**Background**
A research laboratory makes small test parts from several light-curing liquid resins within one print. It needs a multi-material DLP printer: a machine that projects each layer as an image and changes resin between layers. The resins are mixed by hand in small batches and cure at 405 nm. About 20 machines are needed a year, for this laboratory and its partners.

**Goals**
- Four resins in one print, working from 80 ml of each.
- Image at least 40 x 24 mm, with pixels of 30 microns or finer.
- Prints up to 180 mm tall and 0.2 kg.
- Layers of 50 microns, set in steps of 10 microns or finer.
- Layers in different resins register within 50 microns.
- Clinging resin is removed before the print enters the next one, without solvent or wiping.
- Any resin to any other within 15 s, cleaning time excluded.
- Each resin's container comes out for washing and goes back without new levelling.

**Constraints**
- Freeing a cured layer can take 100 N.
- The machine works in a closed hood with a clear room 1,300 wide, 750 deep and 1,100 mm high, travel included. The bench carries 90 kg.
- A separate cabinet holds the controls and supplies 24 V and 48 V DC, 400 W in all. When the hood opens, all motion must stop within 1 s.
- The laboratory mounts its own cameras and sensors on M6 holes at 25 mm pitch, and wants them on the machine.
- The maker is a small machine shop. It has no moulds or casting patterns made for this number, and its deburring tumbler takes pieces up to 300 mm long.

The designer's answer:

**Where the light comes from, and what moves**

The 80 ml batches settle the first question. If I cure at the surface of a vat, a 180 mm print has to sink into it, and a vat 120 mm square and 180 deep holds 2.6 litres. So I project from below, through a clear floor, and pull the print upward. In a tray 120 mm square, 80 ml stands 5.6 mm deep and 100 ml stands 7.

Next, four resins must meet one image. I could move projector and print together from tray to tray, but then registration depends on a moving frame. If both stay put and the trays move, a tray that stops slightly off changes nothing in the image. The trays move.

A carousel is the obvious way to carry them. With trays 154 x 196 its centre must lie 175 mm from the beam, and it sweeps a radius of 284. With its centre in front of the beam and the lift behind, the machine becomes about 795 deep, and the hood has 750. With its centre beside the beam it fits, but it sweeps back under the lift's shelf, where one of the shelf's front posts must stand. The hood does have width, so the trays go in a row at 155 mm pitch. The carrier is 676 long and sweeps 1,154 mm between its buffers. A pitch of 180 would sweep 1,304, which is too much.

**Cleaning without solvent**

An air knife would blow resin about the hood. I spin the print instead, above the tray it has just left. At 6,000 rpm the edge of the image, 13.5 mm out, sees 0.0135 x 628² = 5,300 m/s², or 540 g. One millimetre from the axis it is only 40 g, so how clean the middle gets must be tested.

The print spins 14 mm above the film. Only the last 7 mm are wet, and the tray's walls rise 35 above the film, so the spray is thrown at its own tray's walls. Whether splashes get over them into the next resin must be tested; if they do, the head needs a cover over the tray. The upper half of these walls is 4 mm polycarbonate panes backed by aluminium corner blocks; the lower half is the tray's frame. The 84 x 48 build plate swings a radius of 48, which leaves 12 to the panes.

**Frame**

The laboratory wants M6 holes at 25 mm, so the base and the shelf are catalogue optical breadboards, 13 thick. A granite base 900 x 600 x 50 would weigh 73 kg alone. The deck between them is milled from plate, faced equally on both sides to stay flat. It has a 250 x 200 window for the lens, and the grid only along its front and at its sides. Stainless posts of 25 mm join the three levels.

The projector hangs on a slotted angle bracket. Two knurled screws set its focus while the clamping screws are loose. The bought engine works at 405 nm, as the resins need, and gives 1920 x 1080 pixels of 25 microns, an image of 48 x 27.

**Shuttle**

A single rail would hold the trays out to one side. I use two belt stages 300 mm apart, with the beam midway. Each has a milled aluminium rail with two hardened 6 mm rods and a carriage on four grooved rollers. Only the front stage is driven. The rear one is the same module with idlers, and its belt is dead weight that I accept. Its carriage screws have extra room in the carrier, so that it finds its own line.

The worst working load is the 100 N pull on an end tray, 232 mm from the carriages: 23 N m over rollers 80 apart, shared by two carriages, is 73 N a roller. It acts along the roller's axle, so how far the rollers give must be tested.

The shuttle weighs about 11 kg. I keep its ramps near 1 m/s² so that the resin does not slosh out, which takes about 12 N with the motor's rotor. One ramp then makes the resin climb a wall by at most 2 x 60 x 1 / 9.81 = 12 mm, and two ramps whose waves add up by 24, on a depth of 7; the walls rise 35. The NEMA 24 closed-loop stepper is limited to 1.05 N m, and on a pulley of 9.55 mm radius that is 110 N. The surplus is for stopping: from 200 mm/s, 110 N stops 12 kg in 2.2 mm, plus 1 mm for 5 ms of delay. The limit sensors trip 5.5 before the buffers.

**A flat floor that comes back flat**

Each tray has an FEP film, 0.15 thick, clamped between two laser-cut rings. As the rings are drawn into the frame, its lip pushes the film 2.65 out of their plane and stretches it about 2%. The film then lies on a 6 mm glass.

The glass belongs to the carrier, not to the tray, so a washed tray returns to the same level. At assembly each glass is jacked against the build plate with its bay at the beam, and its silicone bed cures there. The carrier's own droop at that station is thus included, though not the little that the trays' weight adds. Two low dowels and two M4 screws hold each tray.

**Lift and spindle**

A Tr8 x 1 screw moves 5 microns per full step and locks itself, as its slope of 1 / (7.5 x 3.14) = 0.04 lies far below the friction of 0.2, so the lift needs no brake. It must raise 100 N and about 20 N of weight, print included. The 0.18 N m stepper gives 0.18 / (0.00375 x 0.25) = 190 N, with friction of 0.2. That is its peak; I rate it at 100 N steadily, so the 120 N may last only for the seconds that a layer takes to come free.

The spindle stands 115.5 mm in front of the screw, so the pull tips the saddle with 11.6 N m. Guide blocks 54 apart turn that into 107 N each, against a rating of 1.86 kN.

The spin motor drives the spindle through a coupling. Print, plate and the rest come to about 1.1 x 10⁻⁴ kg m², and 0.1 N m brings that to 6,000 rpm, or stops it, in 0.7 s. Its 17-bit encoder restores the angle: one count is 1.3 microns at the image's corner. A matched pair of angular-contact bearings, set apart by 15 mm spacers, carries the overhang. A slinger under them throws off creeping resin.

One cone-point screw releases fork, bracket and plate together, so the plate keeps its level and height.

**Making it, wiring it, reaching it**

At 20 a year nearly everything is milled or turned from 6061 aluminium and anodised. Shafts and posts are stainless. Strips, rings and small covers are cut by laser. The projector's cover is printed. Pieces too long for the tumbler, such as the deck and the strips, have their edges broken on the mill.

Seven sockets, no two alike, sit under the deck's rear edge. The spin cable, 6 mm thick, makes a loop of 51 mm radius behind the column.

Assembly runs upward: base and projector, deck, stages, carrier and trays, then shelf, column and head. The rear rollers must be preloaded before the shelf covers them. In service they take a short bit and a spanner.

**Check against the brief**

- Four resins, 80 ml each: met; a tray takes 100 ml.
- Image and pixels: met, 48 x 27 mm against 40 x 24, and 25 microns against 30.
- Print height: met, 208 mm against 180: the lift rises 253 above the film, with 45 kept for passing over the trays.
- Print of 0.2 kg: to be tested at speed. A print whose mass lies 1 mm off the axis pulls 0.2 x 0.001 x 628² = 79 N, so lopsided prints need a printed counterweight. I estimate the first whirl above 9,000 rpm. The motor's 10,000 rpm is only for prints up to 100 tall.
- Layers: the step is met, 5 microns against 10; the true thickness of a 50 micron layer is to be tested.
- Registration: to be tested; the encoder's share is 1.3 microns.
- Cleaning: to be tested.
- Change of resin: to be tested. 4.5 s up, 2.5 s across the longest move and 4.5 s down make 11.5 s at full speed, which leaves 3.5 s for the slow dip into the resin.
- Tray out and back: met in layout; repeatability to be tested.
- 100 N pull: the drive meets it within its peak, not steadily, and its heat is to be tested. The frame is springy. The pull acts 225 mm in front of the post under the column, and half of that moment goes to each side of the shelf: 11,000 x 360 / (26,000 x 146,000) is a twist of 1 mrad, roughly 0.25 mm at the plate. Each exposure must wait until the force has died away.
- Hood: met, 1,154 of 1,300 wide in motion, 680 of 750 deep, 983 of 1,100 high; the cabinet's plugs at the back have the remaining 70 mm of depth.
- Mass: under 80 kg by estimate, where the bench carries 90; to be weighed.
- Power: met. Spin, 48 V x 5 A = 240 W at peak, does not run with the shuttle. With projector (60 W) and lift (24 W) it stays near 330 W of the 400.
- Stop within 1 s: to be tested with the cabinet's drive; 0.7 s by calculation. From 10,000 rpm the motor's peak 0.2 N m needs 0.6 s.
- M6 grid: met on base and shelf, in part on the deck.

There is one more weakness. The lift's hard stop lies 2 mm below the film, so that it never bars a first layer. A lost zero can therefore press the plate on the glass with the full 190 N. This stays open: before release the controller must be made to reduce the lift motor's current on the way down once the lower limit sensor trips, which needs no zero, and glass and film must be checked for the force that remains.

design.py (build123d, millimetres) builds the pieces and their assembly, and ends with product, the parts list, where each made piece names the folder of its shop programs. Its other words: bodies: what moves as one, the first standing still; joins: how the copies of a body hold; joints: a tree, each at 0 in the pose drawn; stops: copies that meet at the end of a range; couples: gears, screws, belts and cables; cables: drawn only; order: each copy with the way it comes from, and how far; show: about six seconds of the product at work; yearly: how many are made in a year; spec: the ratings, loads, sizes and flows of such a product; drives: what moves each axis; tools: tool points with their payload; unit: two parts of one bought reducer or screw. Part 1 of 4:

FILE: design.py
"""Multi-material DLP resin printer: a tray shuttle on two belt stages, a lift and a spinning build plate, on three optical breadboards."""
import math

from build123d import *

# ---------------------------------------------------------------- screws
PITCH = {3: 0.5, 4: 0.7, 5: 0.8, 6: 1.0}
CLEARANCE = {3: 3.4, 4: 4.5, 5: 5.5, 6: 6.6}
COUNTERBORE = {3: (6, 3.3), 4: (8, 4.4), 5: (9.5, 5.4), 6: (11, 6.5)}  # diameter and depth for ISO 4762 heads
CAP_HEAD = {3: (5.5, 2.5), 4: (7, 3), 5: (8.5, 4), 6: (10, 5)}  # ISO 4762: head, key
BUTTON_HEAD = {3: (5.7, 1.65, 2), 5: (9.5, 2.75, 3)}  # ISO 7380: head, height, key
SUNK_HEAD = 2.24  # ISO 10642: head over thread
DOWEL_D, DOWEL_PRESS, DOWEL_FIT, DOWEL_SLIP, DOWEL_L, LONG_DOWEL_L = 4, 3.98, 4.03, 4.1, 16, 30  # ISO 2338
PIN_D, PIN_PRESS, PIN_FIT, PIN_L, PIN_PROUD = 3, 2.98, 3.03, 10, 4  # ISO 2338, in the lift
LEAD_IN, BEARING_PRESS, BEARING_SLIP = 0.3, 0.01, 0.01
CLAMP_GAP = 0.3  # under a bearing's cover, so that it bears on the outer rings
WASHERS = {3: (3.2, 7, 0.5), 6: (6.4, 12, 1.6)}  # ISO 7089
CABLE_D, CLIP_REACH, CLIP_RISE, CLIP_LEGS = 6, 11, 4.2, 2.4  # nylon P-clip
TIE_BASE, TIE_RISE, TIE_BORE = 20, 8, 9  # tie mount
GROMMET_HOLE, GROMMET_BORE, GROMMET_D, GROMMET_WEB, GROMMET_FLANGE, GROMMET_ROOM = 20, 15, 25, 1.5, 2, 27

# ---------------------------------------------------------------- frame
GRID = 25
BOARD_L, BOARD_W, BOARD_T, BOARD_R = 900, 600, 13, 5
SHELF_W, SHELF_Y = 200, 175
FOOT_D, FOOT_H, FOOT_X, FOOT_Y = 20, 3, 350, 225
POST_D, LOWER_POST_L, UPPER_POST_L, POST_THREAD = 25, 305, 150, 12
LOWER_POSTS = [(x * GRID, y * GRID) for x in (-13.5, 13.5) for y in (-7.5, 7.5)]
STUD_L, STUD_RISE = 20, 10
CORNER_POSTS, GRID_POSTS = [(-425, 250), (425, 250)], [(-362.5, 87.5), (-12.5, 162.5), (362.5, 87.5)]  # the middle one props the column's heel
UPPER_POSTS = CORNER_POSTS + GRID_POSTS
WINDOW_L, WINDOW_W, WINDOW_Y, WINDOW_R = 250, 200, -50, 8
DECK_FIELDS = [((-450, -300), (-300, 300)), ((-450, 450), (-300, -225)), ((325, 450), (-300, 50)), ((-300, -225), (-100, 75))]
RISER, SERVO_DROP, SENSOR_DROP = (75, 280), (400, -275), (310, -155)
BASE_Z = FOOT_H + BOARD_T
DECK_Z = BASE_Z + LOWER_POST_L + BOARD_T
SHELF_Z = DECK_Z + UPPER_POST_L + BOARD_T
BEAM_X, BEAM_Y = 5, -62.5  # the line of lens and spindle
PANEL_X, PANEL_Y, PANEL_L, PANEL_H, PANEL_FLANGE, PANEL_T = 250, 285, 230, 46, 35, 2
PANEL_SCREWS = [(x, 262.5 - PANEL_Y) for x in (-75, 0, 75)]
SOCKET_HOLE, SOCKET_PITCH, SOCKET_Z, SOCKET_COUNT = 16.2, 31, -27, 7  # GX16
SOCKETS = [(k - (SOCKET_COUNT - 1) / 2) * SOCKET_PITCH for k in range(SOCKET_COUNT)]
SOCKET_PINS = {"Lift socket": 7, "Spin socket": 8, "Encoder socket": 6, "Servo socket": 4, "Sensor socket": 5, "Engine socket": 3}  # no plug fits another socket
SOCKET_ROW = [*SOCKET_PINS, "Video socket"]
MOTOR_SOCKET_D, MOTOR_SOCKET_L = 16, 12  # the motors' leads plug in
DECK_TIE_YS, BASE_TIE_X, BASE_TIE_Y, BASE_LANES = (-90, 150), 250, 120, (240, 265)

# ---------------------------------------------------------------- projector, about the angle bracket's front left foot corner
STAND = (76, -170, BASE_Z)
STAND_L, STAND_W, STAND_H, STAND_FOOT, STAND_WALL, STAND_R = 124, 150, 197, 23, 10, 10.5
STAND_GUSSET_X, STAND_GUSSET_Z = 48, 78
STAND_SLOTS, STAND_SLOT_L = (61.5, 111.5), 120
STAND_SCREWS = [(x, y) for x in STAND_SLOTS for y in (32.5, 107.5)]
PLATE_T, PLATE_Z, PLATE_H, FOCUS = 15, 35, 190, 10
PLATE_SCREWS = [(y, z) for y in (25, 125) for z in (105, 175)]
JACKS, JACK_D, JACK_HEAD, JACK_L, JACK_THREAD = [(PLATE_T / 2, y) for y in (8, STAND_W - 8)], 12, 2.5, 20, 16.5  # DIN 653 M3: the projector stands on them, and a turn shifts its focus 0.5
LENS_AT = (BEAM_X - STAND[0], BEAM_Y - STAND[1])
ENGINE_Y, ENGINE_W, ENGINE_L, ENGINE_Z, ENGINE_H = 94, 62, 98, 72, 103
ENGINE_SCREWS = [(ENGINE_Y + y, z) for y in (-15, 15) for z in (82, 112)]
ENGINE_FOOT_W, ENGINE_FOOT_H, SINK_X, SINK_H, FAN_S, FAN_T = 44, 50, -57, 28, 60, 15
LENS_D, LENS_NOSE_D, LENS_STEP_Z, LENS_Z, LENS_THREAD = 42, 32, 290, 367, 35
IMAGE_L, IMAGE_W, THROW, HOOD_BORE = 48, 27, 75, 29  # 1920 x 1080 pixels of 25 microns; the front glass lies deep in the nose, which is its hood, and the corner rays lean 20 degrees at most
FAN_HOLE, FAN_HOLES = 4.3, [(x, y) for x in (-25, 25) for y in (-25, 25)]
ENGINE_PLUGS = (-38, -74.5)  # supply and video
DRIVER_HOLES = [(x, z) for x in (-90, -20) for z in (8, 64)]
COVER_L, COVER_Y, COVER_W, COVER_Z, COVER_H, COVER_T = 119, 35, 105, 20, 165, 2
COVER_SHOULDER, COVER_TAPER = 130, 6
COVER_RIB, COVER_INSERT = 8.5, 4.5
COVER_SCREWS = [(y, z) for y in (COVER_Y + COVER_INSERT, COVER_Y + COVER_W - COVER_INSERT) for z in (95, 122)]
VENT_PITCH, VENT_W, VENT_H, VENTS = 8, 4, 45, 9

# ---------------------------------------------------------------- belt stages, about the middle between the pulleys
STAGE_X, STAGE_YS, STAGE_H = 15, (-212.5, 87.5), 45
STAGE_Z = DECK_Z + STAGE_H
BELT_PITCH, BELT_W, BELT_BACK, BELT_LAND, BELT_TOOTH = 3, 15, 0.85, 0.38, 1.17  # HTD 3M
PULLEY_X = 306
PULLEY_TEETH, PULLEY_FLANGE_D, PULLEY_FACE, PULLEY_HUB_D, PULLEY_SCREW = 20, 23, 16, 14, 12
PULLEY_R, BELT_TEETH = PULLEY_TEETH * BELT_PITCH / (2 * math.pi), round(4 * PULLEY_X / BELT_PITCH) + PULLEY_TEETH
RAIL_L, RAIL_W, RAIL_TOP, RAIL_BOTTOM = 566, 45, 18, -27
TROUGH_W, TROUGH_Z = 30, 1
CHANNEL_W, CHANNEL_Z = 18, -13  # the belt's return
RAIL_PORTS = [(-9, -21), (9, -21)]
ROD_D, ROD_Y, ROD_Z, ROD_SEAT, ROD_PLAY = 6, 21.5, 4, 12, 0.04
PAD_L, PAD_XS = 58, (-190, 210)
PAD_SCREWS = [x + k * GRID / 2 for x in PAD_XS for k in (-1, 1)]
PAD_H = STAGE_H + RAIL_BOTTOM
PAD_DOWEL_PROUD = (LONG_DOWEL_L - PAD_H) / 2  # each pad's dowel ties rail to deck, which sets the two stages parallel
BLOCK_L, BLOCK_H, BLOCK_CHAMFER, BLOCK_HOLES, BLOCK_GRIP = 46, 56, 1.5, 33, 34
END_CAP_T, END_CAP_CHAMFER, END_CAP_SCREWS = 5, 2, [(0, -20), (0, 20)]
BLOCK_FACE = PULLEY_X - RAIL_L / 2
POCKET_W, POCKET_H, POCKET_L = 31, 27, 37
SHAFT_D, SHAFT_FLAT, SHAFT_END, DRIVE_END, COLLAR_D, COLLAR_L = 8, 0.5, 23, 56, 10, 1.5
PULLEY_BEARING_D, PULLEY_BEARING_W, PULLEY_BEARING_FLANGE, RECESS_D, RECESS = 14, 4, 0.8, 16.5, 2.5  # MF148
PULLEY_BEARING = (SHAFT_D, PULLEY_BEARING_D, PULLEY_BEARING_W)
BEARING_FACE = RAIL_W / 2 - RECESS + PULLEY_BEARING_FLANGE
SHIM_T, CLIP_T, CLIP_GROOVE_D, CLIP_GROOVE_W = 0.5, 0.8, 7.6, 0.9  # DIN 471 for 8
SERVO_S, SERVO_L, SERVO_FLANGE = 60, 87, 7  # NEMA 24
SERVO_HOLES, SERVO_PILOT, SERVO_PILOT_H, SERVO_SHAFT_D, SERVO_SHAFT_L, SERVO_FLAT_L = 47.14, 38.1, 1.6, 8, 21, 15  # the NEMA 24 mounting face, which it shares with NEMA 23, and its D shaft
SERVO_SOCKETS = (35, 65)  # windings and encoder
ADAPTOR_L, ADAPTOR_FLOOR, ADAPTOR_GRIP = 58, 10, 29
ADAPTOR_SPIGOT, ADAPTOR_BORE = (RECESS_D - 0.05, 1.3), 12  # centres it in the end block
ADAPTOR_SEAT_D, ADAPTOR_SEAT_H, ADAPTOR_ROOM = SERVO_PILOT + 0.03, 2.5, 36  # the seat of the NEMA 24 pilot, and the coupling's room under it
RELIEF_X, RELIEF_L = 21, 25  # the cheek runs into this step
SERVO_COUPLING_D, SERVO_COUPLING_L, SERVO_COUPLING_AT = 25, 30, 43
CARRIAGE_X, CARRIAGE_L, CARRIAGE_W, CARRIAGE_T = 79, 105, 90, 8
CHEEK_W, CHEEK_Z, CHEEK_H = 20, 2, 31
CHEEK_Y = (CARRIAGE_W - CHEEK_W) / 2
CHEEK_SCREWS = (-30, 0, 30)
ROLLER_D, ROLLER_W, ROLLER_XS, ROLLER_Y = 17, 8, (-40, 40), 32  # SG15
ECCENTRIC_BORE, ECCENTRIC_Z, ECCENTRIC_L, ECCENTRIC_THROW, ECCENTRIC_SLOT, ECCENTRIC_ACCESS = 11, 13, 18, 0.4, 1.5, 7  # turned from above, it preloads its roller; the roller's screw locks it
ECCENTRIC_D, ECCENTRIC_XS = ECCENTRIC_BORE - 0.04, [x - math.copysign(ECCENTRIC_THROW, x) for x in ROLLER_XS]
CARRIAGE_Z = CHEEK_Z + CHEEK_H
CLAMP_L, CLAMP_W, CLAMP_X, CLAMP_SCREW, JAW_T, TENSION_Y, TENSION_Z = 26, 28, 15, 10, 7, 4, 22.5
JAW_SCREWS, JAW_SINK, JAW_GROOVES = [(-6, -CLAMP_SCREW), (6, CLAMP_SCREW)], 5, 9
CLAMP_DOWEL_Z, CLAMP_DOWEL_SEAT = 15, 10  # one clamp is screwed to the carriage; the other slides on two dowels, drawn up by the tension screws
BELT_SQUEEZE, BELT_ROOM = 0.2, 0.3
CLAMP_Z, JAW_Z = PULLEY_R + BELT_BACK - BELT_SQUEEZE, PULLEY_R - BELT_LAND
WING_SCREWS, WING_DOWELS, WING_ROW = (-15, 15), (-38, 38), 32.5
FLAG_W, FLAG_H, FLAG_T, FLAG_SCREW = 24, 71, 1.5, 7.5
FLAG_HOLES = [(x, CARRIAGE_T / 2) for x in (-FLAG_SCREW, FLAG_SCREW)]
SENSOR_SCREW, SENSOR_PLUG, OVERRUN = 6.5, 16, 1  # each limit trips this far past the last tray's place, 5.5 before the buffers; from full speed the drive stops in 3.2, with 5 ms of delay
SENSOR_Y = STAGE_YS[0] + (CARRIAGE_W + FLAG_T) / 2
BUFFER_D, BUFFER_H, BUFFER_STUD, BUFFER_AT = 12, 6, 6, (7, 21.5)  # one in each end block, so that both stages are caught together; a pair takes the shuttle at full speed and force in 1.6
BUFFER_POST_L, BUFFER_POST_STUD, BUFFER_POST_FLATS, BUFFER_THREAD = 20, 8, 7, 9.5  # the right-hand ones stand on posts, and keep the cheek off the motor's adaptor
BUFFER_POST_NECK = 1.5 * PITCH[4]
SHUTTLE_REACH = RAIL_L / 2 - BUFFER_H - CLAMP_X - CLAMP_L / 2
SHUTTLE_RANGE = [STAGE_X - SHUTTLE_REACH - CARRIAGE_X, STAGE_X + SHUTTLE_REACH - BUFFER_POST_L - CARRIAGE_X]

# ---------------------------------------------------------------- carrier and trays
CARRIER_L, CARRIER_W, CARRIER_T, WING_T = 676, 196, 18, 14
CARRIER_Z = STAGE_Z + CARRIAGE_Z + CARRIAGE_T
GANTRY = STAGE_YS[1] - STAGE_YS[0]
FLARE_X, FLARE_Y, TABLE_L, WING_SLOT_L = 120, 130, 624, 92
TRAY_L, TRAY_T, TRAY_PITCH, TRAY_WINDOW, TRAY_WINDOW_R = 154, 18, 155, 120, 8
BAYS = [(k - 1.5) * TRAY_PITCH for k in range(4)]
GLASS_S, GLASS_T, GLASS_SEAT, GLASS_LEDGE, GLASS_BED = 114, 6, 5, 7, 0.5
GLASS_JACKS, GLASS_JACK_L, GLASS_JACK_TIP = [(-45, -53.5), (45, -53.5), (0, 53.5)], 12, 2  # with its bay at the beam, each glass is jacked flat against the build plate at one height of the lift, so all four lie in one plane; then its bed of silicone cures
RING_S, RING_R, RING_T, RING_HOLE, FILM_T = 148, 6, 3, 69, 0.15
RING_RECESS, FILM_Z = 2 * RING_T + FILM_T, GLASS_T - GLASS_SEAT
LIP_W, LIP_Z, RING_GAP = 2, 0.5, 2  # as the rings are drawn home, the frame's lip pushes the film 2.65 out of their plane and stretches it 2%
RING_INSET = LIP_W + RING_GAP
GASKET_T, GASKET_W, GASKET_ROOM, GASKET_SEAT = 2, 4, 0.3, 1.6  # held between the lip and the groove's wall, and squeezed 20% when the rings seat on the frame
RING_PLACES = [(x, y) for x in range(-3, 4) for y in range(-3, 4) if 3 in (abs(x), abs(y))]
RING_SCREWS, FILM_SCREWS = ([(x * RING_HOLE / 3, y * RING_HOLE / 3) for x, y in RING_PLACES if (x + y) % 2 == k] for k in (0, 1))  # the one set draws the rings into the frame, the other has clamped the film between them
TRAY_SCREWS, TRAY_DOWELS, TRAY_LIFTS = [(0, -88), (0, 88)], [(-38, -88), (38, 88)], [(38, -88), (-38, 88)]  # an M4 screw in one of the last two breaks a stuck tray loose
TRAY_DOWEL_L, TRAY_DOWEL_PROUD, TRAY_LIFT_THREAD = 12, 3, 8  # the dowels are low, so that a tray lifts off by one edge
CORNER_L, CORNER_W, CORNER_H, CORNER_RELIEF = 31, 13, 18, 4.5
CORNER_SCREWS = [(TRAY_L / 2 - CORNER_W / 2, 54), (54, TRAY_L / 2 - CORNER_W / 2)]
PANE_L, PANE_T = 118, 4  # clear walls of hard-coated polycarbonate, backed by the corner blocks, catch the resin and any piece that the spin throws off
PANE_Y = TRAY_L / 2 - CORNER_W - PANE_T / 2
DISC_D, DISC_T, DISC_AT = 46, 4, (10, -25)
TRAY_Z = CARRIER_Z + CARRIER_T
FLOOR_Z = TRAY_Z + FILM_Z + FILM_T  # the film's top, where a layer cures
STATIONS = [BEAM_X - CARRIAGE_X - bay for bay in BAYS]
SENSOR_XS = (BEAM_X - BAYS[-1] - OVERRUN - FLAG_W / 2, 75, BEAM_X - BAYS[0] + OVERRUN + FLAG_W / 2)  # limit, home, limit

# ---------------------------------------------------------------- lift, about the foot of the screw's line on the column's back
COLUMN = (BEAM_X, SHELF_Y - SHELF_W / 2, SHELF_Z)
COLUMN_LEFT, COLUMN_RIGHT, COLUMN_H, COLUMN_D, COLUMN_FLOOR, COLUMN_WALL = -58, 37, 386, 33, 8, 4
COLUMN_FOOT_WALL, COLUMN_TOP_WALL, TONGUE_T, STRIP_T = 8, 12, 4, 2
HOUSING_H, HOUSING_D, HOUSING_FRONT, HOUSING_SIDE, HOUSING_TOP, STEP_X, STEP_Z = 100, 49, 2, 7, 3, -22, 468
COLUMN_TOP = COLUMN_H + HOUSING_H
POCKET_R = 5.5
HOUSING_SCREWS = [(x, z) for x in (COLUMN_LEFT + HOUSING_SIDE / 2 + 0.5, COLUMN_RIGHT - HOUSING_SIDE / 2 - 0.5) for z in (397, 455)]
GUSSET = [(10, 175), (32, 60), (72, 24), (72, 0)]  # the foot's outline, back and up
FOOT_WALL, FOOT_SOLE = 10, 12
FOOT_SCREWS = [(x, y) for x in (-17.5, 7.5) for y in (37.5, 62.5)]
COLUMN_SCREWS = [(x, z) for x in (-35.5, 9.5) for z in (68, 148)]
COLUMN_DOWELS = [(-10, 68), (-10, 148)]
SCREW_Y, SCREW_D, SCREW_LEAD = -22, 8, 1  # Tr8 x 1: 5 microns a full step
GUIDE_X, GUIDE_L, GUIDE_Z, GUIDE_PITCH, GUIDE_H, GUIDE_BLOCK_Z = 19.5, 340, 196, 20, 10, 27  # size 9 rails
GUIDE_SCREWS = [(x, GUIDE_Z + k * GUIDE_PITCH) for x in (-GUIDE_X, GUIDE_X) for k in (-8, -6, -3, 0, 3, 6, 8)]
LAND_W, LAND_H, LAND_ZS = 2 * GUIDE_X - 9, 1.2, (40, 356)  # both rails are pushed against this land's edges
GUIDE_BLOCK_HOLES = [(x, z) for x in (-7.5, 7.5) for z in (-5, 5)]
GUIDE_BLOCKS = [(x, z) for x in (-GUIDE_X, GUIDE_X) for z in (-GUIDE_BLOCK_Z, GUIDE_BLOCK_Z)]
SADDLE_SCREWS = [(x + u, z + v) for x, z in GUIDE_BLOCKS for u, v in GUIDE_BLOCK_HOLES]
SADDLE_W, SADDLE_L, SADDLE_T, SADDLE_GRIP, RIB_W, SLOT_W = 63, 86, 13.5, 7.5, 6, 7.5
SADDLE_Y = -COLUMN_FLOOR - GUIDE_H
NUT_D, NUT_L, NUT_FLANGE, NUT_FLANGE_D, NUT_SCREW = 13, 28, 3.5, 26, 10  # its spring lifts the head, so that the resin's pressure finds no backlash
LIFT_Z = 202.5  # the table's middle
TABLE_Y, TABLE_T, TABLE_LEFT, TABLE_RIGHT, TABLE_H = -36, 9, -58, 32, 87
TABLE_HOLES = [(k * GRID, (n - 1.5) * GRID) for k in range(-2, 2) for n in range(4)]
TABLE_SCREWS = [(x, k * GRID) for x in (-GUIDE_X, GUIDE_X) for k in (-1, 0, 1)]
TABLE_PINS, HEAD_PINS = [(-GUIDE_X, 32), (GUIDE_X, -32)], [(-28, -25), (28, -25)]
STRIP_SCREWS = {"left": (-49, -31), "centre": (-10.5, 10.5), "right": (30,)}
STRIP_SCREW_ZS = (4.5, COLUMN_H - COLUMN_TOP_WALL / 2)
STRIP_EDGES = {"left": (COLUMN_LEFT, -GUIDE_X - SLOT_W / 2), "centre": (SLOT_W / 2 - GUIDE_X, GUIDE_X - SLOT_W / 2), "right": (GUIDE_X + SLOT_W / 2, COLUMN_RIGHT)}
STRIP_WINDOWS, STRIP_WINDOW_W, STRIP_WINDOW_L = [54 + 72 * k for k in range(5)], 13, 18
TAIL_W, TAIL_FRONT, TAIL_TOP, TAIL_BEARING, TAIL_SCREW = 54, -31, 19, (5, 11, 5), 12
TAIL_FLOAT, TAIL_SHOULDER, STOP_W = 1, TAIL_TOP - 0.5, 10
BUMPER_D, BUMPER_H, BUMPER_X, BUMPER_Y = 10, 8, 21, -25
STEPPER_S, STEPPER_L, STEPPER_PILOT, STEPPER_HOLES, STEPPER_SHAFT_L = 35, 34, 22, 26, 22  # NEMA 14
CAP_T, BEARING_BLOCK_H, THRUST_BEARING = 5.7, 12, (6, 15, 5)
MOTOR_BLOCK_H, STEPPER_Z, BLOCK_SCREW = 11, 446, 6.5
THRUST_Z = COLUMN_H + CAP_T
BEARING_BLOCK_Z, MOTOR_BLOCK_Z = THRUST_Z + CLAMP_GAP, STEPPER_Z - MOTOR_BLOCK_H
BEARING_BLOCK_SCREWS, MOTOR_BLOCK_SCREWS = ([(x, z) for x in (-BLOCK_SCREW, BLOCK_SCREW)] for z in (BEARING_BLOCK_Z + BEARING_BLOCK_H / 2, MOTOR_BLOCK_Z + MOTOR_BLOCK_H / 2))
LIFT_COUPLING_D, LIFT_COUPLING_L, LIFT_COUPLING_Z, SCREW_TOP = 16, 22, 412, 422
LIMIT_X, LIMIT_ZS, LIMIT_SCREW = -35.5, (40, 350), 5  # they sense the guide blocks: the lower slows the lift before the film; the upper is home, so that homing leads away from the glass
WIRE_NOTCH_X, GLAND_AT, COLUMN_CLIP = -40, (-34, 430), (-39, 230)
HATCH, HATCH_COVER, HATCH_T, HATCH_SCREW, GLAND_HOLE, GLAND_NUT_H = (28, 52), (32, 71), 2, 31, 12.3, 2.8  # the board's plugs are reached through it; with the gland slack, its cover slides back along the cable
HATCH_SCREWS = [(GLAND_AT[0], GLAND_AT[1] + k * HATCH_SCREW) for k in (-1, 1)]
KNOB_X, KNOB_Y, KNOB_Z, KNOB_D, KNOB_H = -41, -24, STEP_Z + 0.5, 34, 12
KNOB_CHAMFER, KNOB_MARK = 0.8, (-12, 3.2, 0.8)  # the finger mark's place, diameter and depth
KNOB_SCREW_Z, KNOB_RECESS, KNOB_RECESS_D, KNOB_BORE, KNOB_BORE_D = 6.5, 3.2, 14, 10, 6.05
KEYS, KEY_D, LAMPS, LAMP_D = [(-38, 413), (-38, 432), (0, 464)], 8, [(0, 415), (0, 427)], 3
FRONT_VENTS, TOP_VENTS = [(-10.5 + 12 * k, 394) for k in range(-2, 3)], [(7.5 + x, -20) for x in (-11, 11)]
HOUSING_CHAMFER, SIDE_PANEL, SIDE_PANEL_AT, SIDE_PANEL_D = 1.5, (22, 62), (-26, 426), 0.5
PCB_T, PCB_Y, PCB_R = 1.6, -40.5, 5
PCB_OUTLINE = [(-50, 390), (29, 390), (29, 482), (-18, 482), (-18, 464), (-50, 464)]
PLUGS = {"supply": GLAND_AT, "motor": (-26.5, 445), "knob": (-41.5, 445), "sensors": (-34, 412)}  # on the board's back, facing the hatch, each with its own number of pins
PCB_SCREWS = [(-45.5, 395), (24.5, 395), (-45.5, 459), (24.5, 477)]

# ---------------------------------------------------------------- head, about the spindle at the table's height
HEAD = (BEAM_X, BEAM_Y, SHELF_Z + LIFT_Z)
HEAD_BACK = COLUMN[1] + TABLE_Y - TABLE_T - BEAM_Y
HEAD_W, HEAD_FRONT, HEAD_TOP, HEAD_BOTTOM, BACK_T, BACK_TOP, SIDE_T = 84, -25.5, 5.5, -33.5, 8, 19.5, 8
HEAD_SCREWS = [(k * GRID, z) for k in (-1, 0, 1) for z in (-GRID / 2, GRID / 2)]
DECK_L, DECK_T, LEDGE_W, LEDGE_H = 58, 5, 9, 11  # the motor plate and the bearing plate
SIDE_YS, SIDE_ZS = (-13.5, 20.5), (HEAD_TOP - LEDGE_H / 2, HEAD_BOTTOM + LEDGE_H / 2)
SPIN_MOTOR_D, SPIN_MOTOR_L, SPIN_PILOT, SPIN_MOTOR_PCD, SPIN_RIBS, STUB_D, STUB_L = 46, 74, 22, 36, 12, 11, 16
SPIN_SHAFT_D, SPIN_SHAFT_L, SPIN_COUPLING_D, SPIN_COUPLING_L, SPIN_COUPLING_Z = 8, 14, 18, 22, -20
SPIN_SOCKET_Z = 1.5 * GRID - CLIP_REACH - HEAD_TOP  # level with the cable's clip
SPINDLE_BEARING, SPINDLE_SPACER, SPINDLE_LIP, LIP_BORE = (15, 28, 7), 15, 2.5, 25  # a matched pair of 25 degrees, back to back, whose load centres are 32 apart
BEARING_PILOT, SPINDLE_NUT = 6.5, (19, 5)  # the housing's spigot carries the upper bearing up into a pad of the plate
BEARING_PAD_T = BEARING_PILOT + SPINDLE_LIP
SPINDLE_TOP = HEAD_BOTTOM + BEARING_PILOT  # the upper bearing's face
SPINDLE_SEAT = SPINDLE_TOP - 2 * SPINDLE_BEARING[2] - SPINDLE_SPACER
FLANGE_D, FLANGE_T, FLANGE_PCD, FLANGE_SINK, NOSE_D, CONE_H = 48, 6, 40, 4.3, 32, 9
SHOULDER_D, SHOULDER_L, FORK_PILOT, FORK_SEAT, SPINDLE_END = 19, 3.5, 16, 16, -10
SLINGER_D, SLINGER_NECK, SLINGER_H, SLINGER_BORE = 27, 21, 9, FORK_PILOT + 0.03
FORK_W, FORK_D, FORK_H, TUNNEL_W, FORK_BRIDGE = 32, 28, 43, 13, 25
FORK_Z = SPINDLE_SEAT - SHOULDER_L - SLINGER_H  # its top
LOCK_Z, LOCK_L, LOCK_TIP, DIMPLE, DIMPLE_OFFSET = -8, 8, 1.25, 2.7, 0.3  # one cone-point screw, low in the spindle's dimple, keys the fork and draws it up to the slinger; with it the platform comes off and keeps its level
BALANCE_Z, BALANCE_D, BALANCE_DEPTH = -21, 5.5, 5.5  # it offsets that screw, and leaves the rotor under 1 g mm
LEVEL_T, LEVEL_D, LEVEL_H, LEVEL_SLOT, LEVEL_PLAY = 4, 24, 32, 16, 0.04
LEVEL_W, GROOVE_Z, GROOVE_R = FORK_W - 2, -12, 3.1  # the bracket's legs slide in the fork's grooves, which centre them and leave only the height to set
GROOVE_PLAY = 0.1  # off the legs' width; with the legs hard to one side it adds 5 g mm of unbalance, 2 N at 6000 rpm
LEVEL_FLOOR, EAR_W, EAR_Y = 5, 24, 21
BUILD_L, BUILD_W, BUILD_T, BUILD_PAD, BUILD_Z = 84, 48, 3, 5, -127.5
BUILD_SCREWS = [(x, y) for x in (-8, 8) for y in (-17.5, 17.5)]  # at 1 N m, 1.6 kN each, they seat the plate flat on the bracket, square to the spindle; the glasses are levelled to it
BUILD_PINS, BUILD_PIN_L = [(0, -17.5), (0, 17.5)], 8  # they centre the plate and take the spin's torque
LEVEL_Z = BUILD_Z + BUILD_T + BUILD_PAD
LEVEL_SCREW_ZS = (-96, -106)
ON_FILM, OVERTRAVEL = FLOOR_Z - HEAD[2] - BUILD_Z, 2  # the controller keeps a zero for each tray, and the stop lies under them all; a stalled lift stresses the glass to 5 MPa
LIFT_RANGE = [ON_FILM - OVERTRAVEL, COLUMN_H - COLUMN_TOP_WALL - BUMPER_H - SADDLE_L / 2 - LIFT_Z]
STOP_Z = LIFT_Z + LIFT_RANGE[0] - SADDLE_L / 2
LAYER, SPIN_RISE, TRAVEL_RISE = 0.05, 14, 45  # above the film: the print spins clear of 7 of resin and 21 under the tray's rim, and changes trays over it
FIRST_LAYER = ON_FILM + LAYER

UP, DOWN, FRONT, BACK, LEFT, RIGHT = (0, 0, 1), (0, 0, -1), (0, -1, 0), (0, 1, 0), (-1, 0, 0), (1, 0, 0)
ABOVE, BELOW = (Align.CENTER, Align.CENTER, Align.MIN), (Align.CENTER, Align.CENTER, Align.MAX)
CUT = Mode.SUBTRACT


# ================================================================ features
def facing(points, way):
    """A place at each point, with z along way."""
    return [Location(Plane(origin=p, z_dir=way)) for p in points]


def level(points, z):
    return [(x, y, z) for x, y in points]


def upright(points, y):
    return [(x, y, z) for x, z in points]


def across(points, x):
    return [(x, y, z) for y, z in points]


def square(side):
    return [(x * side / 2, y * side / 2) for x in (-1, 1) for y in (-1, 1)]


def bar(xs, ys, zs, mode=Mode.ADD):
    """A box between two values on each axis."""
    with Locations((min(xs), min(ys), min(zs))):
        Box(abs(xs[1] - xs[0]), abs(ys[1] - ys[0]), abs(zs[1] - zs[0]), align=Align.MIN, mode=mode)


def rod(d, z0, z1, mode=Mode.ADD):
    with Locations((0, 0, min(z0, z1))):
        Cylinder(d / 2, abs(z1 - z0), align=ABOVE, mode=mode)


def outline(plane, corners):
    """A sketch through corners (u, v) or (u, v, radius)."""
    with BuildSketch(plane) as sketch:
        Polygon(*[c[:2] for c in corners], align=None)
        for u, v, radius in (c for c in corners if len(c) == 3):
            fillet(sketch.vertices().sort_by_distance((u, v, 0))[0], radius)
    return sketch.sketch


def spun(profile):
    """Revolves corners (diameter, z) or (diameter, z, radius) about Z."""
    revolve(outline(Plane.XZ, [(d / 2, *rest) for d, *rest in profile]), Axis.Z)


def drilled(points, way, d, depth):
    """Holes whose mouths look along way."""
    with Locations(*facing(points, way)):
        Cylinder(d / 2, depth, align=BELOW, mode=CUT)


def bored(points, way, d, depth, lead=LEAD_IN):
    drilled(points, way, d, depth)
    with Locations(*facing(points, way)):
        Cone(d / 2, d / 2 + lead, lead, align=BELOW, mode=CUT)


def tapped(points, way, m, depth):
    """Blind threads, with two pitches of the tap drill's hole under them."""
    drilled(points, way, m, depth)
    drilled(points, way, m - PITCH[m], depth + 2 * PITCH[m])


def counterbored(points, way, m, depth, sink=None):
    drilled(points, way, CLEARANCE[m], depth)
    drilled(points, way, COUNTERBORE[m][0], sink or COUNTERBORE[m][1])


def countersunk(points, way, m, depth):
    bored(points, way, CLEARANCE[m], depth, (SUNK_HEAD * m - CLEARANCE[m]) / 2)


def socket(key, top, depth):
    with BuildSketch(Plane.XY.offset(top)) as hexagon:
        RegularPolygon(key / 2, 6, major_radius=False)
    extrude(hexagon.sketch, amount=-depth, mode=CUT)


# ================================================================ frame
def grid_holes(width, posts=(), grommets=()):
    """The M6 grid of a board, less the places that posts and grommets take."""
    taken = [(*p, GRID / 2) for p in posts] + [(*p, GROMMET_HOLE) for p in grommets]
    holes = [((i + 0.5) * GRID - BOARD_L / 2, (j + 0.5) * GRID - width / 2) for j in range(width // GRID) for i in range(BOARD_L // GRID)]
    return [(x, y) for x, y in holes if all(math.hypot(x - u, y - v) > room for u, v, room in taken)]


PAD_HOLES = [(STAGE_X + x, y) for x in PAD_SCREWS for y in STAGE_YS]
PAD_DOWELS = [(STAGE_X + x, y) for x in PAD_XS for y in STAGE_YS]
DECK_GROMMETS = [RISER, SERVO_DROP, SENSOR_DROP]
SENSOR_HOLES = [(x + k * SENSOR_SCREW, SENSOR_Y) for x in SENSOR_XS for k in (-1, 1)]
PANEL_HOLES = [(PANEL_X + x, PANEL_Y + y) for x, y in PANEL_SCREWS]


def board(width):
    with BuildSketch() as plan:
        RectangleRounded(BOARD_L, width, BOARD_R)
    extrude(plan.sketch, amount=-BOARD_T)
    counterbored([(x * (BOARD_L / 2 - GRID), y * (width / 2 - GRID), 0) for x in (-1, 1) for y in (-1, 1)], UP, 6, BOARD_T)


def breadboard(width):
    """A catalogue optical breadboard, as it is sold."""
    with BuildPart() as part:
        board(width)
        drilled(level(grid_holes(width), 0), UP, 6, BOARD_T)  # M6, through
    return part.part


def make_base_board():
    return breadboard(BOARD_W)


def make_deck_board():
    with BuildPart() as deck:
        board(BOARD_W)
        with BuildSketch():
            with Locations((0, WINDOW_Y)):
                RectangleRounded(WINDOW_L, WINDOW_W, WINDOW_R)
        extrude(amount=-BOARD_T, mode=CUT)
        drilled(level(DECK_GROMMETS, 0), UP, GROMMET_HOLE, BOARD_T)
        drilled(level(DECK_GROMMETS, -BOARD_T), DOWN, GROMMET_ROOM, BOARD_T - GROMMET_WEB)
        counterbored(level(LOWER_POSTS, 0), UP, 6, BOARD_T)
        bored(level(PAD_DOWELS, 0), UP, DOWEL_FIT, BOARD_T)
        counterbored(level(UPPER_POSTS + PAD_HOLES, -BOARD_T), DOWN, 6, BOARD_T)
        drilled(level(SENSOR_HOLES, 0), UP, 3, BOARD_T)
        drilled(level(PANEL_HOLES, 0), UP, 6, BOARD_T)
        grid = grid_holes(BOARD_W, LOWER_POSTS + UPPER_POSTS, DECK_GROMMETS)
        drilled([(x, y, 0) for x, y in grid if any(xs[0] < x < xs[1] and ys[0] < y < ys[1] for xs, ys in DECK_FIELDS)], UP, 6, BOARD_T)  # M6, through
    return deck.part


def make_shelf_board():
    return breadboard(SHELF_W)


def post(length):
    with BuildPart() as part:
        rod(POST_D, 0, length)
        chamfer(part.edges().filter_by(GeomType.CIRCLE), 0.5)
        tapped([(0, 0, length)], UP, 6, POST_THREAD)
        tapped([(0, 0, 0)], DOWN, 6, POST_THREAD)
    return part.part


def make_lower_post():
    return post(LOWER_POST_L)


def make_upper_post():
    return post(UPPER_POST_L)


def make_socket_panel():
    t = PANEL_T
    with BuildPart() as panel:
        extrude(outline(Plane.YZ, [(-PANEL_FLANGE, 0), (0, 0, 2 * t), (0, -PANEL_H), (-t, -PANEL_H), (-t, -t, t), (-PANEL_FLANGE, -t)]), amount=PANEL_L / 2, both=True)
        drilled(level(PANEL_SCREWS, 0), UP, CLEARANCE[6], t)
        drilled([(x, 0, SOCKET_Z) for x in SOCKETS], BACK, SOCKET_HOLE, t)
    return panel.part


def make_socket(name):
    with BuildPart() as part:
        spun([(0, -7.5), (16, -7.5), (16, -2.5), (19, -2.5), (19, 0), (16, 0), (16, 11.5), (13.2, 11.5), (13.2, 1), (0, 1)])
        bar((-1.1, 1.1), (6, 7.2), (1, 11.5), CUT)  # the plug's keyway
        if name in SOCKET_PINS:
            middle = SOCKET_PINS[name] > 5
            ring = SOCKET_PINS[name] - middle
            with Locations((0, 0, 1)), PolarLocations(3.8, ring, start_angle=90 + 180 / ring):
                Cylinder(0.5 if middle else 0.75, 8.5, align=ABOVE)
            if middle:
                rod(1, 1, 9.5)
        else:
            bar((-5.2, 5.2), (-1.2, 1.2), (1, 8))
    return part.part


# ================================================================ projector
def make_angle_bracket():
    back = PLATE_T + STAND_WALL
    with BuildPart() as bracket:
        side = [(0, 0), (STAND_L, 0), (STAND_L, STAND_FOOT), (STAND_GUSSET_X, STAND_FOOT, STAND_R), (back, STAND_GUSSET_Z, 40), (back, STAND_H), (PLATE_T, STAND_H), (PLATE_T, STAND_FOOT), (0, STAND_FOOT)]
        extrude(outline(Plane.XZ, side), amount=STAND_W, dir=BACK)
        with BuildSketch():
            with Locations(*[(x, STAND_W / 2) for x in STAND_SLOTS]):
                SlotOverall(STAND_SLOT_L, CLEARANCE[6], rotation=90)
        extrude(amount=STAND_FOOT, mode=CUT)
        with BuildSketch(Plane.YZ.offset(PLATE_T)):  # slots for focusing, and the way to the cover's screws
            with Locations(*PLATE_SCREWS, *COVER_SCREWS):
                SlotCenterToCenter(FOCUS, CLEARANCE[6], rotation=90)
        extrude(amount=STAND_WALL, mode=CUT)
    return bracket.part


def make_projector_plate():
    with BuildPart() as plate:
        bar((0, PLATE_T), (0, STAND_W), (PLATE_Z, PLATE_Z + PLATE_H))
        chamfer(plate.edges().filter_by(Axis.X), 2)
        drilled(across(PLATE_SCREWS, PLATE_T), RIGHT, 6, PLATE_T)
        counterbored(across(ENGINE_SCREWS, PLATE_T), RIGHT, 4, PLATE_T)
        counterbored(across(COVER_SCREWS, PLATE_T), RIGHT, 3, PLATE_T)
        tapped(level(JACKS, PLATE_Z), DOWN, 3, JACK_THREAD)
    return plate.part


def make_focus_jack():
    with BuildPart() as jack:
        shank(3, JACK_L)
        rod(JACK_D, 0, JACK_HEAD)
        chamfer(jack.edges().group_by(Axis.Z)[-1], 0.3)
    return jack.part


def make_projector_cover():
    top, t = COVER_Z + COVER_H, COVER_T

    def face(inset):
        left, right = inset - COVER_L, -inset
        return [(left, COVER_Z), (right, COVER_Z), (right, COVER_SHOULDER), (right - COVER_TAPER, top - inset), (left + COVER_TAPER, top - inset), (left, COVER_SHOULDER)]

    with BuildPart() as cover:
        extrude(outline(Plane.XZ.offset(-COVER_Y), face(0)), amount=COVER_W, dir=BACK)
        extrude(outline(Plane.XZ.offset(-COVER_Y - t), face(t)), amount=COVER_W - 2 * t, dir=BACK, mode=CUT)
        rib = [(-1, COVER_Z), (-1, COVER_SHOULDER), (-COVER_TAPER - 1, top - 1), (-8, top - 1), (-8, COVER_Z)]
        extrude(outline(Plane.XZ.offset(-COVER_Y), rib), amount=COVER_W, dir=BACK)  # its ends take the inserts
        bar((-10, 0), (COVER_Y + COVER_RIB, COVER_Y + COVER_W - COVER_RIB), (COVER_Z, top - t), CUT)  # open to the plate: it slides off once the lens is out
        drilled(across(COVER_SCREWS, 0), RIGHT, 4, 6)
        drilled([(*LENS_AT, top)], UP, LENS_D + 1, t)
        with BuildSketch(Plane.XZ.offset(-COVER_Y - COVER_W)):  # outlet vents in the back
            with Locations((-COVER_L / 2, ENGINE_Z + 10)), GridLocations(VENT_PITCH, 1, VENTS, 1):
                SlotOverall(VENT_H, VENT_W, rotation=90)
        extrude(amount=t, mode=CUT)
    return cover.part


def make_light_engine():
    ys = (ENGINE_Y - ENGINE_W / 2, ENGINE_Y + ENGINE_W / 2)
    with BuildPart() as engine:
        bar((-ENGINE_L, -12), ys, (ENGINE_Z, ENGINE_Z + ENGINE_H - 30))  # LED, condenser, prism and micromirror chip
        chamfer(engine.edges().filter_by(Axis.Y).group_by(Axis.Z)[-1], 4)
        bar((-12, 0), (ENGINE_Y - ENGINE_FOOT_W / 2, ENGINE_Y + ENGINE_FOOT_W / 2), (ENGINE_Z, ENGINE_Z + ENGINE_FOOT_H))
        with Locations((*LENS_AT, ENGINE_Z + ENGINE_H - 30)):
            Box(46, 46, 30, align=ABOVE)  # lens mount
        with Locations((SINK_X, ENGINE_Y, ENGINE_Z)), GridLocations(5.8, 1, 11, 1):
            Box(2, FAN_S, SINK_H, align=BELOW)  # heat sink
        with Locations((SINK_X, ENGINE_Y, ENGINE_Z)), Locations(*FAN_HOLES):
            Box(9, 9, SINK_H, align=BELOW)
        drilled([(SINK_X + x, ENGINE_Y + y, ENGINE_Z - SINK_H) for x, y in FAN_HOLES], DOWN, 4, 7)
        drilled([(x, ys[0], ENGINE_Z + z) for x, z in DRIVER_HOLES], FRONT, 3, 6)
        drilled([(*LENS_AT, ENGINE_Z + ENGINE_H)], UP, LENS_THREAD, 7)
        drilled(across(ENGINE_SCREWS, 0), RIGHT, 4, 10)
    return engine.part


def make_lens():
    low, front = ENGINE_Z + ENGINE_H, FLOOR_Z - THROW - BASE_Z
    with BuildPart() as lens:
        spun([(0, low - 6), (LENS_THREAD, low - 6), (LENS_THREAD, low), (LENS_D - 3, low), (LENS_D - 3, low + 14), (LENS_D, low + 15), (LENS_D, LENS_STEP_Z), (LENS_NOSE_D, LENS_STEP_Z + 5), (LENS_NOSE_D, LENS_Z), (HOOD_BORE, LENS_Z), (HOOD_BORE, front - 1), (0, front)])
    return lens.part


def make_engine_board():
    with BuildPart() as driver:
        bar((-ENGINE_L + 4, -16), (-7.6, -6), (4, 68))
        with Locations(*facing(upright(DRIVER_HOLES, 0), FRONT)):
            Cylinder(3, 6, align=ABOVE)
        drilled(upright(DRIVER_HOLES, 0), BACK, CLEARANCE[3], 7.6)
        bar((-66, -44), (-10, -7.6), (30, 52))  # image controller
        bar((-82, -67), (-13.6, -7.6), (4, 15))  # video socket
        bar((-45, -31), (-14.6, -7.6), (4, 14))  # supply and trigger socket
    return driver.part


def make_engine_fan():
    with BuildPart() as fan:
        with BuildSketch():
            RectangleRounded(FAN_S, FAN_S, 4)
            Circle(FAN_S / 2 - 1.5, mode=CUT)
            Circle(14.5)
            with PolarLocations(20.5, 7):
                Rectangle(19, 1.5, rotation=20)
            with Locations(*FAN_HOLES):
                Circle(FAN_HOLE / 2, mode=CUT)
        extrude(amount=-FAN_T)
    return fan.part

# ================================================================ belt stages
def make_rail():
    with BuildPart() as rail:
        bar((-RAIL_L / 2, RAIL_L / 2), (-RAIL_W / 2, RAIL_W / 2), (RAIL_BOTTOM, RAIL_TOP))
        bar((-RAIL_L, RAIL_L), (-TROUGH_W / 2, TROUGH_W / 2), (TROUGH_Z, RAIL_TOP), CUT)
        bar((-RAIL_L, RAIL_L), (-CHANNEL_W / 2, CHANNEL_W / 2), (CHANNEL_Z, TROUGH_Z), CUT)
        with BuildSketch(Plane.YZ):  # the rods are laid in from the side and bonded
            with Locations((-ROD_Y - ROD_D / 2, ROD_Z), (ROD_Y + ROD_D / 2, ROD_Z)):
                SlotCenterToCenter(ROD_D, ROD_D + ROD_PLAY)
        extrude(amount=RAIL_L / 2, both=True, mode=CUT)
        tapped(across(RAIL_PORTS, RAIL_L / 2), RIGHT, 5, 14)
        tapped(across(RAIL_PORTS, -RAIL_L / 2), LEFT, 5, 14)
        drilled([(x, 0, RAIL_BOTTOM) for x in PAD_SCREWS], DOWN, 6, CHANNEL_Z - RAIL_BOTTOM)
        bored([(x, 0, RAIL_BOTTOM) for x in PAD_XS], DOWN, DOWEL_FIT, CHANNEL_Z - RAIL_BOTTOM)
    return rail.part


def make_guide_rod():
    with BuildPart() as part:
        Cylinder(ROD_D / 2, RAIL_L + 2 * ROD_SEAT - 1)
        chamfer(part.edges().filter_by(GeomType.CIRCLE), 0.5)
    return part.part


def make_rail_pad():
    with BuildPart() as pad:
        Box(PAD_L, RAIL_W, PAD_H, align=BELOW)
        drilled([(-GRID / 2, 0, 0), (GRID / 2, 0, 0)], UP, CLEARANCE[6], PAD_H)
        bored([(0, 0, 0)], UP, DOWEL_PRESS, PAD_H)
    return pad.part


def make_end_block():
    """The left-hand block about its pulley; turned half round, it is the right-hand one."""
    end, half = BLOCK_FACE - BLOCK_L, RAIL_W / 2
    with BuildPart() as block:
        bar((end, BLOCK_FACE), (-half, half), (-BLOCK_H / 2, BLOCK_H / 2))
        chamfer(block.faces().filter_by(Axis.Y).edges(), BLOCK_CHAMFER)
        with BuildSketch(Plane.YZ.offset(BLOCK_FACE)):
            RectangleRounded(POCKET_W, POCKET_H, POCKET_R)
        extrude(amount=-POCKET_L, mode=CUT)
        drilled([(BLOCK_FACE, y, ROD_Z) for y in (-ROD_Y, ROD_Y)], RIGHT, ROD_D + 0.05, ROD_SEAT)
        counterbored(across(RAIL_PORTS, end), LEFT, 5, BLOCK_L, BLOCK_L - BLOCK_GRIP)
        tapped(across(END_CAP_SCREWS, end), LEFT, 3, 7.5)
        tapped([(BLOCK_FACE, *BUFFER_AT)], RIGHT, 4, BUFFER_THREAD)
        for y, way in ((-1, FRONT), (1, BACK)):
            drilled([(0, y * half, 0)], way, RECESS_D, RECESS)
            bored([(0, y * (half - RECESS), 0)], way, PULLEY_BEARING_D - BEARING_PRESS, half)
            tapped(upright(square(BLOCK_HOLES), y * half), way, 4, 7.2)
        drilled([(0, PULLEY_SCREW, BLOCK_H / 2)], UP, 5.5, BLOCK_H / 2)  # the key's way to the pulley
        with BuildSketch(Plane.XY.offset(BLOCK_H / 2)):
            SlotOverall(26, 13)
        extrude(amount=-1.5, mode=CUT)
    return block.part


def make_end_cap():
    """It covers the block's screws; x runs across the rail, z outward."""
    with BuildPart() as cap:
        Box(RAIL_W, BLOCK_H, END_CAP_T, align=ABOVE)
        chamfer(cap.edges().group_by(Axis.Z)[-1], END_CAP_CHAMFER)
        counterbored(level(END_CAP_SCREWS, END_CAP_T), UP, 3, END_CAP_T)
    return cap.part


def pulley_shaft_profile(driven):
    """Corners (diameter, z) from the circlip's end to the collar, or on to the coupling."""
    d, groove, collar = SHAFT_D, -BEARING_FACE - SHIM_T, BEARING_FACE + COLLAR_L
    seat = [(d - 0.6, -SHAFT_END), (d, LEAD_IN - SHAFT_END), (d, groove - CLIP_GROOVE_W), (CLIP_GROOVE_D, groove - CLIP_GROOVE_W), (CLIP_GROOVE_D, groove), (d, groove), (d, BEARING_FACE), (COLLAR_D, BEARING_FACE), (COLLAR_D, collar)]
    return seat + ([(d, collar), (d, DRIVE_END - 0.5), (d - 1, DRIVE_END)] if driven else [])


def pulley_shaft(driven):
    profile = pulley_shaft_profile(driven)
    with BuildPart() as shaft:
        spun([(0, profile[0][1]), *profile, (0, profile[-1][1])])
        bar((-4, 4), (SHAFT_D / 2 - SHAFT_FLAT, SHAFT_D), (-15, 15), CUT)
        if driven:
            bar((-4, 4), (SHAFT_D / 2 - SHAFT_FLAT, SHAFT_D), (SERVO_COUPLING_AT + 2, DRIVE_END - 3), CUT)
    return shaft.part


def make_idler_shaft():
    return pulley_shaft(False)


def make_drive_shaft():
    return pulley_shaft(True)


def make_pulley():
    tip, face = PULLEY_R - BELT_LAND, PULLEY_FACE / 2
    with BuildPart() as pulley:
        with BuildSketch():
            Circle(tip - 0.02)
            with PolarLocations(tip, PULLEY_TEETH, start_angle=180 / PULLEY_TEETH):
                SlotOverall(2 * BELT_TOOTH + 0.3, 2, mode=CUT)
        extrude(amount=face, both=True)
        rod(PULLEY_FLANGE_D, face, face + 1)
        rod(PULLEY_FLANGE_D, -face - 1, -face)
        rod(PULLEY_HUB_D, -15, -face - 1)
        Cylinder(SHAFT_D / 2, RAIL_W, mode=CUT)
        drilled([(0, PULLEY_HUB_D / 2, -PULLEY_SCREW)], BACK, 3, PULLEY_HUB_D / 2)
        drilled([(PULLEY_HUB_D / 2, 0, -PULLEY_SCREW)], RIGHT, 3, PULLEY_HUB_D / 2)
    return pulley.part


def belt_point(s, h):
    """The point s along the pitch line, from the top of the left pulley, and h outside it."""
    run, turn = 2 * PULLEY_X, math.pi * PULLEY_R
    side, s = (1, s) if s < run + turn else (-1, s - run - turn)
    angle = max(s - run, 0) / PULLEY_R
    return side * (min(s, run) - PULLEY_X + (PULLEY_R + h) * math.sin(angle)), side * (PULLEY_R + h) * math.cos(angle)


def make_belt():  # drawn endless, though its ends meet between the two clamps
    tooth = [(-0.85, 0), (-0.45, BELT_TOOTH), (0.45, BELT_TOOTH), (0.85, 0)]
    with BuildPart() as belt:
        with BuildSketch(Plane.XZ):
            SlotCenterToCenter(2 * PULLEY_X, 2 * (PULLEY_R + BELT_BACK))
            Polygon(*[belt_point((k + 0.5) * BELT_PITCH + u, -BELT_LAND - depth) for k in range(BELT_TEETH) for u, depth in tooth][::-1], align=None, mode=CUT)
        extrude(amount=BELT_W / 2, both=True)
    return belt.part


def make_motor_adaptor():
    with BuildPart() as adaptor:
        Box(SERVO_S, SERVO_S, ADAPTOR_L, align=ABOVE)
        chamfer(adaptor.edges().filter_by(Axis.Z), 3)
        bar((-SERVO_S, -RELIEF_X), (-SERVO_S, SERVO_S), (0, RELIEF_L), CUT)
        rod(ADAPTOR_SPIGOT[0], -ADAPTOR_SPIGOT[1], 0)
        bored([(0, 0, ADAPTOR_L)], UP, ADAPTOR_SEAT_D, ADAPTOR_SEAT_H, 0.5)
        drilled([(0, 0, ADAPTOR_L)], UP, ADAPTOR_ROOM, ADAPTOR_L - ADAPTOR_FLOOR)
        drilled([(0, 0, ADAPTOR_FLOOR)], UP, ADAPTOR_BORE, ADAPTOR_L)
        counterbored(level(square(BLOCK_HOLES), ADAPTOR_L), UP, 4, ADAPTOR_L, ADAPTOR_L - ADAPTOR_GRIP)
        with BuildSketch(Plane.XY.offset(ADAPTOR_L)):  # notches open the counterbores into the seat, so that no skin stands between them
            for angle in (-45, 45):
                Rectangle(math.hypot(BLOCK_HOLES, BLOCK_HOLES), COUNTERBORE[4][0], rotation=angle)
        extrude(amount=-ADAPTOR_SEAT_H, mode=CUT)
        tapped(level(square(SERVO_HOLES), ADAPTOR_L), UP, 4, 11)
        with BuildSketch():  # clears the guide rod's end
            with Locations((-SERVO_S / 2, ROD_Z)):
                SlotOverall(41, ROD_D + 1)
        extrude(amount=2.5, mode=CUT)
        with BuildSketch(Plane.XZ.offset(-SERVO_S / 2)):  # the key's way to the coupling
            with Locations((0, SERVO_COUPLING_AT + (SERVO_COUPLING_L - RAIL_W) / 2)):
                SlotOverall(28, 10, rotation=90)
        extrude(amount=SERVO_S / 2, mode=CUT)
    return adaptor.part


def make_servo():
    half = SERVO_S / 2
    with BuildPart() as case:
        with BuildSketch():
            RectangleRounded(SERVO_S, SERVO_S, 4)
        extrude(amount=SERVO_FLANGE)
        with BuildSketch() as body:
            Rectangle(SERVO_S, 32)
            Rectangle(32, SERVO_S)
            chamfer(body.vertices().filter_by(lambda v: max(abs(v.X), abs(v.Y)) > half - 1), 3)
            Circle(half - 3)
        extrude(amount=SERVO_L)
        with BuildSketch(Plane.XY.offset(30)):  # a rib in each corner, clear of the screw's head and its key
            with PolarLocations(half - 5, 4, start_angle=45):
                Circle(3.5)
        extrude(amount=45)
        with Locations(*facing([(half, 0, z) for z in SERVO_SOCKETS], RIGHT)):
            Cylinder(MOTOR_SOCKET_D / 2, MOTOR_SOCKET_L, align=ABOVE)
        rod(SERVO_PILOT, -SERVO_PILOT_H, 0)
        drilled(level(square(SERVO_HOLES), SERVO_FLANGE), UP, CLEARANCE[4], SERVO_FLANGE)
        rod(SERVO_SHAFT_D + 0.1, -SERVO_PILOT_H, 76, CUT)
        rod(39, 12, 65, CUT)
    return case.part


def make_servo_rotor():
    with BuildPart() as rotor:
        rod(SERVO_SHAFT_D, -SERVO_SHAFT_L, 75.9)
        chamfer(rotor.edges().group_by(Axis.Z)[0], 0.5)
        rod(38, 12.1, 64.9)
        bar((-6, 6), (SERVO_SHAFT_D / 2 - SHAFT_FLAT, SERVO_SHAFT_D), (-SERVO_SHAFT_L, SERVO_FLAT_L - SERVO_SHAFT_L), CUT)
    return rotor.part


def coupling(d, length, lower, upper, m, screw):
    """A slit flexible coupling with a set screw, along +y, at each end."""
    with BuildPart() as part:
        step = [(upper, length / 2), (lower, length / 2)] if upper != lower else []
        spun([(lower, LEAD_IN), (lower + 0.6, 0), (d - 1, 0), (d, 0.5), (d, length - 0.5), (d - 1, length), (upper + 0.6, length), (upper, length - LEAD_IN), *step])
        drilled([(0, d, screw), (0, d, length - screw)], BACK, m, d)
        for k in (-1, 1):
            bar((k * d, -k * d / 3), (-d, d), (length / 2 + k - 0.2, length / 2 + k + 0.2), CUT)
    return part.part


def make_servo_coupling():
    return coupling(SERVO_COUPLING_D, SERVO_COUPLING_L, SHAFT_D, SERVO_SHAFT_D, 4, 6)


def make_buffer():
    with BuildPart() as buffer:
        shank(4, BUFFER_STUD)
        rod(BUFFER_D, 0, BUFFER_H)
        fillet(buffer.edges().group_by(Axis.Z)[-1], 0.5)
    return buffer.part


def make_buffer_post():
    with BuildPart() as standoff:
        Cylinder(0.59 * BUFFER_POST_FLATS, BUFFER_POST_L, align=ABOVE)
        chamfer(standoff.edges().filter_by(GeomType.CIRCLE), 0.08 * BUFFER_POST_FLATS)
        with BuildSketch():
            RegularPolygon(BUFFER_POST_FLATS / 2, 6, major_radius=False, rotation=30)
        extrude(amount=BUFFER_POST_L, mode=Mode.INTERSECT)
        drilled([(0, 0, BUFFER_POST_L)], UP, 4, BUFFER_POST_STUD)
        rod(4 - 1.3 * PITCH[4], -BUFFER_POST_NECK, 0)
        rod(4, -BUFFER_POST_STUD, -BUFFER_POST_NECK)
        chamfer(standoff.edges().group_by(Axis.Z)[0], 0.6 * PITCH[4])
    return standoff.part


ROLLER_TOP = ROD_Z + ROLLER_W / 2


def cheek_body(side, bosses):
    """A cheek behind the rail (side 1) or in front of it, with a boss for each roller."""
    with BuildSketch(Plane.XY.offset(CHEEK_Z)) as plan:
        with Locations((0, side * CHEEK_Y)):
            Rectangle(CARRIAGE_L, CHEEK_W)
        chamfer(plan.vertices(), 1)
    extrude(plan.sketch, amount=CHEEK_H)
    with BuildSketch(Plane.XY.offset(CHEEK_Z)) as pockets:  # open to the rail
        with Locations(*[(x, side * (ROLLER_Y - 10)) for x in ROLLER_XS]):
            SlotCenterToCenter(20, ROLLER_D + 3, rotation=90)
    extrude(pockets.sketch, amount=ROLLER_TOP + 1 - CHEEK_Z, mode=CUT)
    with Locations(*level(bosses, ROLLER_TOP)):
        Cylinder(4.5, 1, align=ABOVE)
    tapped([(x, side * CHEEK_Y, CARRIAGE_Z) for x in CHEEK_SCREWS], UP, 5, 11)


def make_rear_cheek():
    rollers = [(x, ROLLER_Y) for x in ROLLER_XS]
    with BuildPart() as cheek:
        cheek_body(1, rollers)
        tapped(level(rollers, ROLLER_TOP), DOWN, 5, 14)
    return cheek.part


ECCENTRICS = [(x, -ROLLER_Y) for x in ECCENTRIC_XS]


def make_front_cheek():
    with BuildPart() as cheek:
        cheek_body(-1, ECCENTRICS)
        bored(level(ECCENTRICS, CARRIAGE_Z), UP, ECCENTRIC_BORE, CARRIAGE_Z - ECCENTRIC_Z)
        drilled(level(ECCENTRICS, ROLLER_TOP), DOWN, 5.2 + 2 * ECCENTRIC_THROW, ECCENTRIC_Z - ROLLER_TOP)
    return cheek.part


def make_roller_eccentric():
    with BuildPart() as eccentric:
        rod(ECCENTRIC_D, 0, ECCENTRIC_L)
        chamfer(eccentric.edges().filter_by(GeomType.CIRCLE), 0.5)
        tapped([(ECCENTRIC_THROW, 0, 0)], DOWN, 5, 9)
        bar((-ECCENTRIC_D, ECCENTRIC_D), (-ECCENTRIC_SLOT / 2, ECCENTRIC_SLOT / 2), (ECCENTRIC_L - ECCENTRIC_SLOT, ECCENTRIC_L), CUT)
    return eccentric.part


def make_roller_hub():
    with BuildPart() as hub:
        spun([(5, -ROLLER_W / 2), (8.5, -ROLLER_W / 2), (8.5, ROLLER_W / 2), (5, ROLLER_W / 2)])
    return hub.part


def make_roller():
    with BuildPart() as roller:
        rod(ROLLER_D, 0.3 - ROLLER_W / 2, ROLLER_W / 2 - 0.3)
        Cylinder(4.26, ROLLER_W, mode=CUT)
        Torus(ROLLER_Y - ROD_Y, ROD_D / 2, mode=CUT)
    return roller.part


CLAMP_HOLES = [(-CLAMP_X, y) for y in (-CLAMP_SCREW, CLAMP_SCREW)]
